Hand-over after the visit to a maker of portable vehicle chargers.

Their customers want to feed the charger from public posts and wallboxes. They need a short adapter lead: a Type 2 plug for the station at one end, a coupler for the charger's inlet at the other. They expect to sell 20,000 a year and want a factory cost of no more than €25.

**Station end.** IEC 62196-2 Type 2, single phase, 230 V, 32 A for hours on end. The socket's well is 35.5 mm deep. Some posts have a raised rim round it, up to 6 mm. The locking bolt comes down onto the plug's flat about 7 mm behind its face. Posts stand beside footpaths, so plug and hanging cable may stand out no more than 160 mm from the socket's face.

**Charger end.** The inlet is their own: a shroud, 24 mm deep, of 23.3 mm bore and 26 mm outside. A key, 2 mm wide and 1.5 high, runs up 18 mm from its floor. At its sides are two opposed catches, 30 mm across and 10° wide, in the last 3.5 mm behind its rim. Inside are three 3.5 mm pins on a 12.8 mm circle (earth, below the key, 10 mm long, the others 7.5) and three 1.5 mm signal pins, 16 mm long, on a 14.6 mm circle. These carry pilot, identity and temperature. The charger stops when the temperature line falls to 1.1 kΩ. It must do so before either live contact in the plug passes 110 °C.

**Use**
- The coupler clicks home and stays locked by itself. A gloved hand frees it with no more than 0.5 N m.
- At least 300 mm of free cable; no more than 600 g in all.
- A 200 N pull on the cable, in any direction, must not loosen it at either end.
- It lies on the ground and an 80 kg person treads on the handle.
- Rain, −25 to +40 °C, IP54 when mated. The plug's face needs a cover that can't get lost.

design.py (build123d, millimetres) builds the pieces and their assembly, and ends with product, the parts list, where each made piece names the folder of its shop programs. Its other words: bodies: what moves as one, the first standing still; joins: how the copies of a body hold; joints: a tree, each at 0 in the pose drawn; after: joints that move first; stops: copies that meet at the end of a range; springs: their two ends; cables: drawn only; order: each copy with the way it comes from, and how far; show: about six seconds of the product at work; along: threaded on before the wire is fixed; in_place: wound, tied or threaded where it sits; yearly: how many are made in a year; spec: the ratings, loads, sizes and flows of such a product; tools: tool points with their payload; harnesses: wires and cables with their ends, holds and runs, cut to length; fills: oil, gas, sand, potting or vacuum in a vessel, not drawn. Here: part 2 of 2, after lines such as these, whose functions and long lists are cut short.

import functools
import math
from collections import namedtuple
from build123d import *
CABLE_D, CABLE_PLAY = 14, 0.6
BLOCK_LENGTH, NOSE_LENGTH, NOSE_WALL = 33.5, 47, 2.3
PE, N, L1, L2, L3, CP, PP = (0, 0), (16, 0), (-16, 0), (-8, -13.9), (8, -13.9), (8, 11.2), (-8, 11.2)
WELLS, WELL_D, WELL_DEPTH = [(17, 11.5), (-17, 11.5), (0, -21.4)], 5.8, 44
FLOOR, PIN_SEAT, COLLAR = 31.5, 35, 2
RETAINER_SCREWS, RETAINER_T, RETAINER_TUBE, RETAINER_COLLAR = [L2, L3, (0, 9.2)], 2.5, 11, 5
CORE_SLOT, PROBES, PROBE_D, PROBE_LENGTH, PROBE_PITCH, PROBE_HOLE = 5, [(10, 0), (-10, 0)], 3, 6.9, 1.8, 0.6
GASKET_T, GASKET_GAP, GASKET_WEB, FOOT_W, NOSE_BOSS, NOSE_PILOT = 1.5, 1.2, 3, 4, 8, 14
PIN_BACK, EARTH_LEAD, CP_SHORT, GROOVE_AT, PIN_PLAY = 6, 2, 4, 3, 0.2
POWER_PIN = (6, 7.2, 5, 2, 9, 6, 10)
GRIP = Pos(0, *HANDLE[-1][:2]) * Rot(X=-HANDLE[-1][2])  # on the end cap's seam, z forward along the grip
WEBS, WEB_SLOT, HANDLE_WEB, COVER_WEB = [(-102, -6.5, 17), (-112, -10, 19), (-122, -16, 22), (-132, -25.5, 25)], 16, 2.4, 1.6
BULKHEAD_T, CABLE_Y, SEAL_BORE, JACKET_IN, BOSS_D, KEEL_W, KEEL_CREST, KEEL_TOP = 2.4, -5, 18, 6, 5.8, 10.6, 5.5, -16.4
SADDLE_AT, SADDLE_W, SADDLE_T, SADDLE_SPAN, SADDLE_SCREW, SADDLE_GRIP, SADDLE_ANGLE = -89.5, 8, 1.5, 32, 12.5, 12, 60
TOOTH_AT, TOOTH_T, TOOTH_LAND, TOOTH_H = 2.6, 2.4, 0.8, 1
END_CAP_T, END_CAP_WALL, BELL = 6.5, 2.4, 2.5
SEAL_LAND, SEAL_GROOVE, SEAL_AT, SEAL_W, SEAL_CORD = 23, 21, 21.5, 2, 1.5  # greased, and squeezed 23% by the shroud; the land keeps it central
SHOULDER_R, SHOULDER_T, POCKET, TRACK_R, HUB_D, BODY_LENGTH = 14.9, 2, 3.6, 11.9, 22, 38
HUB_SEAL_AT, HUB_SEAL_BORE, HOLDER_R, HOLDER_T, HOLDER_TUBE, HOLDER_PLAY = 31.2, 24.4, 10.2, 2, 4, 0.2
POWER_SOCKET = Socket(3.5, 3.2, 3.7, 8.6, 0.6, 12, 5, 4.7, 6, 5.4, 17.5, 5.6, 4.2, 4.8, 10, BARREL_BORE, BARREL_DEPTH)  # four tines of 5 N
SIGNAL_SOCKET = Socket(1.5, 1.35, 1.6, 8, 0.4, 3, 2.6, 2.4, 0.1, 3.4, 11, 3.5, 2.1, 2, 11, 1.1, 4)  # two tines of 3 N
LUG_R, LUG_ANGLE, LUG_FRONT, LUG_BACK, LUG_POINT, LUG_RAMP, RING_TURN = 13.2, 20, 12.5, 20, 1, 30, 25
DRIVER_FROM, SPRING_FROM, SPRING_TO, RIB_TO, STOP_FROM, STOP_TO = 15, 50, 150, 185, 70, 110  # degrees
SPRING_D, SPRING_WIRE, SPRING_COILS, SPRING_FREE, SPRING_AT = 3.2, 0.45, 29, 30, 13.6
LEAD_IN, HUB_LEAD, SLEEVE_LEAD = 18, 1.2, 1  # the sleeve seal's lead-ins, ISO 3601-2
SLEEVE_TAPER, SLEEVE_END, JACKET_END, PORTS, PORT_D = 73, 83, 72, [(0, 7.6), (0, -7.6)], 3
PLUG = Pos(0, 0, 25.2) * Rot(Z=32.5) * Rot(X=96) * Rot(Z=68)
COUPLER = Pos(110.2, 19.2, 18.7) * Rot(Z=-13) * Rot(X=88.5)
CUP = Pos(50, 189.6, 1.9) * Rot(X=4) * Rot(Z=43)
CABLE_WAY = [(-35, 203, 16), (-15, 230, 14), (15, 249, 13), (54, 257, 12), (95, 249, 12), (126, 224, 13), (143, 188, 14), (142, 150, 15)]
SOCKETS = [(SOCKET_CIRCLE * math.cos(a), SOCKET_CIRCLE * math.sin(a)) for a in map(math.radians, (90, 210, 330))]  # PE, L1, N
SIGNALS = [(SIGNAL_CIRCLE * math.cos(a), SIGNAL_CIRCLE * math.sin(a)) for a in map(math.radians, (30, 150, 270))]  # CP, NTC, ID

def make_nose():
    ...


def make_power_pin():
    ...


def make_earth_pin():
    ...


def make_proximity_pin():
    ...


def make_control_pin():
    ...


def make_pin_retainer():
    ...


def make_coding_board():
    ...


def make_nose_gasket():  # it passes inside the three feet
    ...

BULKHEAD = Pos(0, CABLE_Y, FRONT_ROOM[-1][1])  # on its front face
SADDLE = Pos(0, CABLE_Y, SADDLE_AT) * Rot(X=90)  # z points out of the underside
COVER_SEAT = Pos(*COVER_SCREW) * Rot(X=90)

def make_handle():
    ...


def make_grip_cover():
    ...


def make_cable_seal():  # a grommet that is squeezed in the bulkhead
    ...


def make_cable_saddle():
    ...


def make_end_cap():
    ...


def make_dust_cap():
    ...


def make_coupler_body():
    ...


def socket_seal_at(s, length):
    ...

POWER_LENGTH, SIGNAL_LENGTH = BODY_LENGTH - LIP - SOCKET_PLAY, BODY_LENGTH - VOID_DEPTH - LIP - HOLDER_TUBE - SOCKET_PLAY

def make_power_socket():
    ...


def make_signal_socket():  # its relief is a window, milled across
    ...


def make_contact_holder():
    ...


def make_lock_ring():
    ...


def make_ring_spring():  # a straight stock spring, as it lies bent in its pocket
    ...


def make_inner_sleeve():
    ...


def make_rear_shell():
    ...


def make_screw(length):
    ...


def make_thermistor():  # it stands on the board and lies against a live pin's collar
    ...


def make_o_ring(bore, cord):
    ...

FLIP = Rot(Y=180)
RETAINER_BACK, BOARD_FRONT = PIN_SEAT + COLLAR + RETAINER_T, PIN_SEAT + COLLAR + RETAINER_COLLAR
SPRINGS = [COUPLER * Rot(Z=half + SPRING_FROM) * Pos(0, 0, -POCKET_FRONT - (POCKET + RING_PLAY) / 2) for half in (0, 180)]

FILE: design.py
if __name__ == "__main__":
    power_pin, power_socket, signal_socket, spring = make_power_pin(), make_power_socket(), make_signal_socket(), make_ring_spring()
    power_ring, pilot_ring = make_o_ring(5, 1.5), make_o_ring(3, 1)
    assembly = Compound(children=[
        PLUG * make_nose(),  # Nose-1
        *[PLUG * Pos(x, y, -PIN_SEAT) * power_pin for x, y in (L1, N)],  # Power pin
        PLUG * Pos(*PE, -PIN_SEAT) * make_earth_pin(),  # Earth pin-1
        PLUG * Pos(*PP, -PIN_SEAT) * make_proximity_pin(),  # Proximity pin-1
        PLUG * Pos(*CP, -PIN_SEAT) * make_control_pin(),  # Control pin-1
        *[PLUG * Pos(x, y, GROOVE_AT - PIN_SEAT) * power_ring for x, y in (PE, L1, N)],  # Power pin seal
        *[PLUG * Pos(x, y, GROOVE_AT - PIN_SEAT) * pilot_ring for x, y in (PP, CP)],  # Pilot pin seal
        PLUG * Pos(0, 0, -PIN_SEAT - COLLAR) * make_pin_retainer(),  # Pin retainer-1
        *[PLUG * Pos(x, y, -RETAINER_BACK) * FLIP * make_screw(8) for x, y in RETAINER_SCREWS],  # Retainer screw
        PLUG * Pos(0, 0, -BOARD_FRONT) * FLIP * make_coding_board(),  # Coding board-1
        *[PLUG * Pos(x, y, -BOARD_FRONT) * make_thermistor() for x, y in PROBES],  # Thermistor
        PLUG * Pos(0, 0, -NOSE_LENGTH - (GASKET_GAP + GASKET_T) / 2) * make_nose_gasket(),  # Nose gasket-1
        PLUG * make_handle(),  # Handle-1
        *[PLUG * Pos(x, y, -WELL_DEPTH) * make_screw(16) for x, y in WELLS],  # Nose screw
        PLUG * BULKHEAD * make_cable_seal(),  # Cable seal-1
        PLUG * SADDLE * make_cable_saddle(),  # Cable saddle-1
        *[PLUG * SADDLE * Pos(x, 0, SADDLE_T) * make_screw(12) for x in (SADDLE_SCREW, -SADDLE_SCREW)],  # Saddle screw
        PLUG * make_grip_cover(),  # Grip cover-1
        PLUG * COVER_SEAT * make_screw(6.5),  # Cover screw-1
        PLUG * GRIP * make_end_cap(),  # End cap-1
        CUP * make_dust_cap(),  # Dust cap-1
        COUPLER * make_coupler_body(),  # Coupler body-1
        *[COUPLER * Pos(x, y, -BODY_LENGTH) * power_socket for x, y in SOCKETS],  # Power socket
        *[COUPLER * Pos(x, y, HOLDER_TUBE - BODY_LENGTH) * signal_socket for x, y in SIGNALS],  # Signal socket
        *[COUPLER * Pos(x, y, socket_seal_at(POWER_SOCKET, POWER_LENGTH) - BODY_LENGTH) * make_o_ring(4, 1) for x, y in SOCKETS],  # Power socket seal
        *[COUPLER * Pos(x, y, socket_seal_at(SIGNAL_SOCKET, SIGNAL_LENGTH) + HOLDER_TUBE - BODY_LENGTH) * make_o_ring(2, 1) for x, y in SIGNALS],  # Signal socket seal
        COUPLER * Pos(0, 0, -BODY_LENGTH) * make_contact_holder(),  # Contact holder-1
        COUPLER * Pos(0, 0, -SEAL_AT) * make_o_ring(SEAL_GROOVE, SEAL_CORD),  # Coupler seal-1
        COUPLER * Pos(0, 0, -HUB_SEAL_AT) * make_o_ring(HUB_D, SEAL_CORD),  # Sleeve seal-1
        COUPLER * make_lock_ring(),  # Lock ring-1
        *[place * spring for place in SPRINGS],  # Ring spring
        COUPLER * make_inner_sleeve(),  # Inner sleeve-1
        COUPLER * make_rear_shell(),  # Rear shell-1
    ])


def at(frame, x=0, y=0, z=0):
    return [round(v, 3) for v in (frame * Pos(x, y, z)).position]


def way(frame, x=0, y=0, z=0):
    return [round(v, 5) for v in (frame * Pos(x, y, z)).position - frame.position]


def copies(name, count):
    return [f"{name}-{k + 1}" for k in range(count)]


def made(name, material, finish, **more):
    return {name: {"folder": name.lower().replace(" ", "_"), "material": material, "finish": finish, **more}}


BLACK, NYLON, CASE = "#1b1b1e plastic", "PA6-GF30 V0", "PC V0"
THREAD = {"d": HUB_D, "pitch": 1, "from": [0, 0, -HUB_SEAL_AT - SEAL_W / 2], "to": [0, 0, HUB_LEAD - BODY_LENGTH]}  # it runs out in the hub's lead-in; the sleeve is relieved there
PLUG_OUT, PLUG_BACK, UNDER, GRIP_OUT = way(PLUG, z=1), way(PLUG, z=-1), way(PLUG, y=-1), way(PLUG * GRIP, z=-1)
COUPLER_OUT, COUPLER_BACK = way(COUPLER, z=1), way(COUPLER, z=-1)
POWER, SIGNAL = ["PE", "L1", "N"], ["CP", "NTC", "ID"]
CORES = [("PE", "6 mm2", "green-yellow", 0), ("L1", "6 mm2", "brown", 32), ("N", "6 mm2", "blue", 32),
         ("CP", "0.5 mm2", "white", 0.02), ("NTC", "0.5 mm2", "red", 0.01), ("ID", "0.5 mm2", "black", 0.01)]
PLUG_ENDS = ["pin_PE.1", "pin_L1.1", "pin_N.1", "board.1", "board.2", "board.3"]
SOCKET_ENDS = [*zip(POWER, copies("Power socket", 3), SOCKETS, [BODY_LENGTH + POWER_SOCKET.tail_length] * 3),
               *zip(SIGNAL, copies("Signal socket", 3), SIGNALS, [BODY_LENGTH - HOLDER_TUBE + SIGNAL_SOCKET.tail_length] * 3)]

product = {
    "name": "Type 2 supply adapter cable, 32 A",
    "yearly": 20000,
    "pieces": {
        **made("Nose", NYLON, BLACK),
        **made("Power pin", "brass C260", "silver"),
        **made("Earth pin", "brass C260", "silver"),
        **made("Proximity pin", "brass C360", "silver"),
        **made("Control pin", "brass C360", "silver"),
        **made("Pin retainer", NYLON, BLACK),
        **made("Coding board", "FR4", "green"),
        **made("Nose gasket", "silicone", "grey rubber"),
        **made("Handle", CASE, BLACK),
        **made("Grip cover", CASE, BLACK),
        **made("Cable seal", "silicone", "grey rubber"),
        **made("Cable saddle", "stainless steel 304", "stainless steel"),
        **made("End cap", "PA6 V0", BLACK),
        **made("Dust cap", "rubber EPDM", "black rubber"),
        **made("Coupler body", NYLON, BLACK, threads=[{"male": True, **THREAD}]),
        **made("Power socket", "phosphor bronze", "silver"),
        **made("Signal socket", "phosphor bronze", "gold"),
        **made("Contact holder", NYLON, BLACK),
        **made("Lock ring", "PA6 V0", "#0a7ad2 plastic"),
        **made("Inner sleeve", NYLON, BLACK, threads=[{"male": False, **THREAD}]),
        **made("Rear shell", "TPU", "#242427 plastic"),
        "Power pin seal": {"bought": "ORING 5x1.5", "material": "silicone"},
        "Pilot pin seal": {"bought": "ORING 3x1", "material": "silicone"},
        "Power socket seal": {"bought": "ORING 4x1", "material": "silicone"},
        "Signal socket seal": {"bought": "ORING 2x1", "material": "silicone"},
        "Coupler seal": {"bought": "ORING 21x1.5", "material": "silicone"},
        "Sleeve seal": {"bought": "ORING 22x1.5", "material": "silicone"},
        "Ring spring": {"bought": f"compression spring {SPRING_WIRE} x {SPRING_D} x {SPRING_FREE}, {SPRING_COILS} coils, 0.6 N/mm", "material": "stainless spring steel 301", "finish": "stainless steel", "grams": 0.3},
        "Thermistor": {"bought": "NTC thermistor 10k B3435 in ceramic sleeve 3 x 7, 4 kV", "material": "alumina", "finish": "white plastic", "grams": 0.2},
        "Nose screw": {"bought": "TAPPING 2.5x16", "material": "stainless steel 304"},
        "Retainer screw": {"bought": "TAPPING 2.5x8"},
        "Saddle screw": {"bought": "TAPPING 2.5x12", "material": "stainless steel 304"},
        "Cover screw": {"bought": "TAPPING 2.5x6.5", "material": "stainless steel 304"},
    },
    "bodies": {"adapter": ["Handle-1"], "ring": ["Lock ring-1"]},
    "joins": [
        *[[pin, "Coding board-1", "solder"] for pin in ("Proximity pin-1", "Control pin-1", *copies("Thermistor", 2))],
        ["Thermistor-1", "Power pin-2", "glue"], ["Thermistor-2", "Power pin-1", "glue"],  # bedded in heat-conducting silicone
        *[["End cap-1", shell, "snap"] for shell in ("Handle-1", "Grip cover-1")],
        ["Dust cap-1", "End cap-1", "snap"],
        ["Rear shell-1", "Inner sleeve-1", "overmould"],
    ],
    "joints": [{"name": "unlock", "type": "hinge", "on": "adapter", "moves": "ring", "at": at(COUPLER), "axis": way(COUPLER, z=1), "range": [0, RING_TURN]}],
    "stops": [{"joint": "unlock", "at": turn, "between": ["Lock ring-1", "Coupler body-1"]} for turn in (0, RING_TURN)],
    "springs": [{"copy": name, "from": ["ring", at(place, SPRING_AT)], "to": ["adapter", at(place * Rot(Z=SPRING_TO - SPRING_FROM), SPRING_AT)]} for name, place in zip(copies("Ring spring", 2), SPRINGS)],
    "harnesses": [{
        "name": "Lead", "after": "@pins",
        "ends": {
            # Pins and sockets are crimped on their cores at the bench, before they go into their seats
            **{f"pin_{net}": {"on": "Nose-1", "drawn": pin, "by": "crimp contact", "at": at(PLUG, *place, -PIN_SEAT - COLLAR - POWER_PIN[6]), "out": PLUG_BACK}
               for net, pin, place in zip(POWER, ["Earth pin-1", *copies("Power pin", 2)], (PE, L1, N))},
            "board": {"board": "Coding board-1", "ref": "J1"},
            "plug": {"on": "Cable seal-1", "by": "strip", "at": at(PLUG * BULKHEAD, z=JACKET_IN), "along": PLUG_BACK, "after": "@handle"},
            "coupler": {"on": "Inner sleeve-1", "by": "strip", "at": at(COUPLER, z=-JACKET_END), "along": COUPLER_BACK},
            **{f"socket_{net}": {"on": "Coupler body-1", "drawn": socket, "by": "crimp contact", "at": at(COUPLER, *place, -depth), "out": COUPLER_BACK, "after": "@sockets"} for net, socket, place, depth in SOCKET_ENDS},
        },
        "holds": {
            "saddle": {"by": "Cable saddle-1", "at": at(PLUG * SADDLE, y=TOOTH_AT), "along": PLUG_BACK},
            "shell": {"by": "Rear shell-1", "at": at(COUPLER, z=-SLEEVE_END - 1.5), "along": COUPLER_OUT},
        },
        "runs": [["plug", 13.8, "saddle", 434, *(at(PLUG, 0, y, z) for z, y, _ in WEBS), *(at(PLUG * GRIP, z=z) for z in (15, -END_CAP_T, -25)), *map(list, CABLE_WAY), "shell", 12.5, "coupler"], ["plug", 32, "board"],
                 ["plug", 33.5, "pin_L1"], ["plug", 33.5, "pin_N"],
                 ["plug", 30, at(PLUG, 0, 4, -59), "pin_PE"],  # the earth has the most slack, and comes taut last
                 *[["coupler", 26 if net in POWER else 30, f"socket_{net}"] for net, *_ in SOCKET_ENDS]],
        "cables": [{"kind": "3x6+3x0.5 charging cable", "d": CABLE_D, "from": "plug", "to": "coupler", "amps": 32}],  # its cores go on as the wires at both ends
        "wires": [*([net, f"{strip}.{k + 1}", end, f"{size} {colour}", amps] for k, (net, size, colour, amps) in enumerate(CORES)
                    for strip, end in (("plug", PLUG_ENDS[k]), ("coupler", f"socket_{net}.1"))),
                  ["PE", "pin_PE.1", "board.4", "0.5 mm2 green-yellow", 0.02]],  # the board's return shares the earth pin's crimp
    }],
    # The cap's eye, end cap, handle, gasket, sleeve, ring and holder are threaded on before the contacts are crimped; only their last moves are listed
    "order": [
        {"put": ["Nose-1"]},
        {"group": "pins", "steps": [
            {"put": [*copies("Power pin", 2), "Earth pin-1", "Proximity pin-1", "Control pin-1"]},
            {"put": [*copies("Power pin seal", 3), *copies("Pilot pin seal", 2)], "from": PLUG_OUT, "travel": 32}]},
        {"put": ["@pins"], "from": PLUG_BACK, "travel": 48},
        {"put": ["Pin retainer-1"], "from": PLUG_BACK, "travel": 15},
        {"put": copies("Retainer screw", 3), "from": PLUG_BACK, "travel": 20},
        {"group": "board", "steps": [{"put": ["Coding board-1"]}, {"put": copies("Thermistor", 2), "from": PLUG_OUT, "travel": 5}]},
        {"put": ["@board"], "from": PLUG_BACK, "travel": 16},
        {"put": ["Nose gasket-1"], "from": PLUG_BACK, "travel": 8},
        {"group": "handle", "steps": [{"put": ["Handle-1"]}, {"put": ["Cable seal-1"], "from": PLUG_OUT, "travel": 45}]},
        {"put": ["@handle"], "from": PLUG_BACK, "travel": 10},
        {"put": copies("Nose screw", 3), "from": PLUG_OUT, "travel": 64},
        {"put": ["Cable saddle-1"], "from": UNDER, "travel": 30},
        {"put": copies("Saddle screw", 2), "from": UNDER, "travel": 32},
        {"put": ["Grip cover-1"], "from": UNDER, "travel": 45},
        {"put": ["Cover screw-1"], "from": UNDER, "travel": 15},
        {"put": ["End cap-1"], "from": GRIP_OUT, "travel": 8},
        {"put": ["Dust cap-1"], "from": GRIP_OUT, "travel": 8},
        {"put": ["Coupler body-1"], "from": [0, 0, 1], "travel": 40},
        {"group": "sockets", "steps": [
            {"put": [*copies("Power socket", 3), *copies("Signal socket", 3)]},
            {"put": [*copies("Power socket seal", 3), *copies("Signal socket seal", 3)], "from": COUPLER_OUT, "travel": 24}]},
        {"put": ["@sockets"], "from": COUPLER_BACK, "travel": 40},
        {"put": ["Contact holder-1"], "from": COUPLER_BACK, "travel": 16},
        {"put": ["Coupler seal-1"], "from": COUPLER_OUT, "travel": 26},
        {"put": ["Lock ring-1"], "from": COUPLER_BACK, "travel": 40},
        {"put": copies("Ring spring", 2), "from": COUPLER_BACK, "travel": 24},
        {"put": ["Sleeve seal-1"], "from": COUPLER_BACK, "travel": 18},  # after ring and springs, which don't pass over it
        {"put": ["Inner sleeve-1"], "from": COUPLER_BACK, "travel": 20},  # screwed on, then potted
        {"put": ["Rear shell-1"], "in_place": "poured"},  # injected round sleeve and cable
    ],
    "fills": [{"in": "Inner sleeve-1", "of": "potting", "litres": 0.007}],
    "show": [{"move": {"unlock": turn}, "seconds": seconds} for turn, seconds in ((RING_TURN, 2), (0, 0.8), (RING_TURN, 2), (0, 0.8))],
    "spec": {"volts": 230, "amps": 32, "hz": 50, "ka": 1.5, "watts_lost": 5.2, "ip": 54,
             "grams": 490,  # 190 of it is cable and potting
             "mates": [["Nose-1", "type 2 male", at(PLUG, z=-BLOCK_LENGTH), PLUG_BACK]],
             "swap": {"pull": PLUG_BACK, "grip": "Handle-1", "live": False, "tools": False}},
}
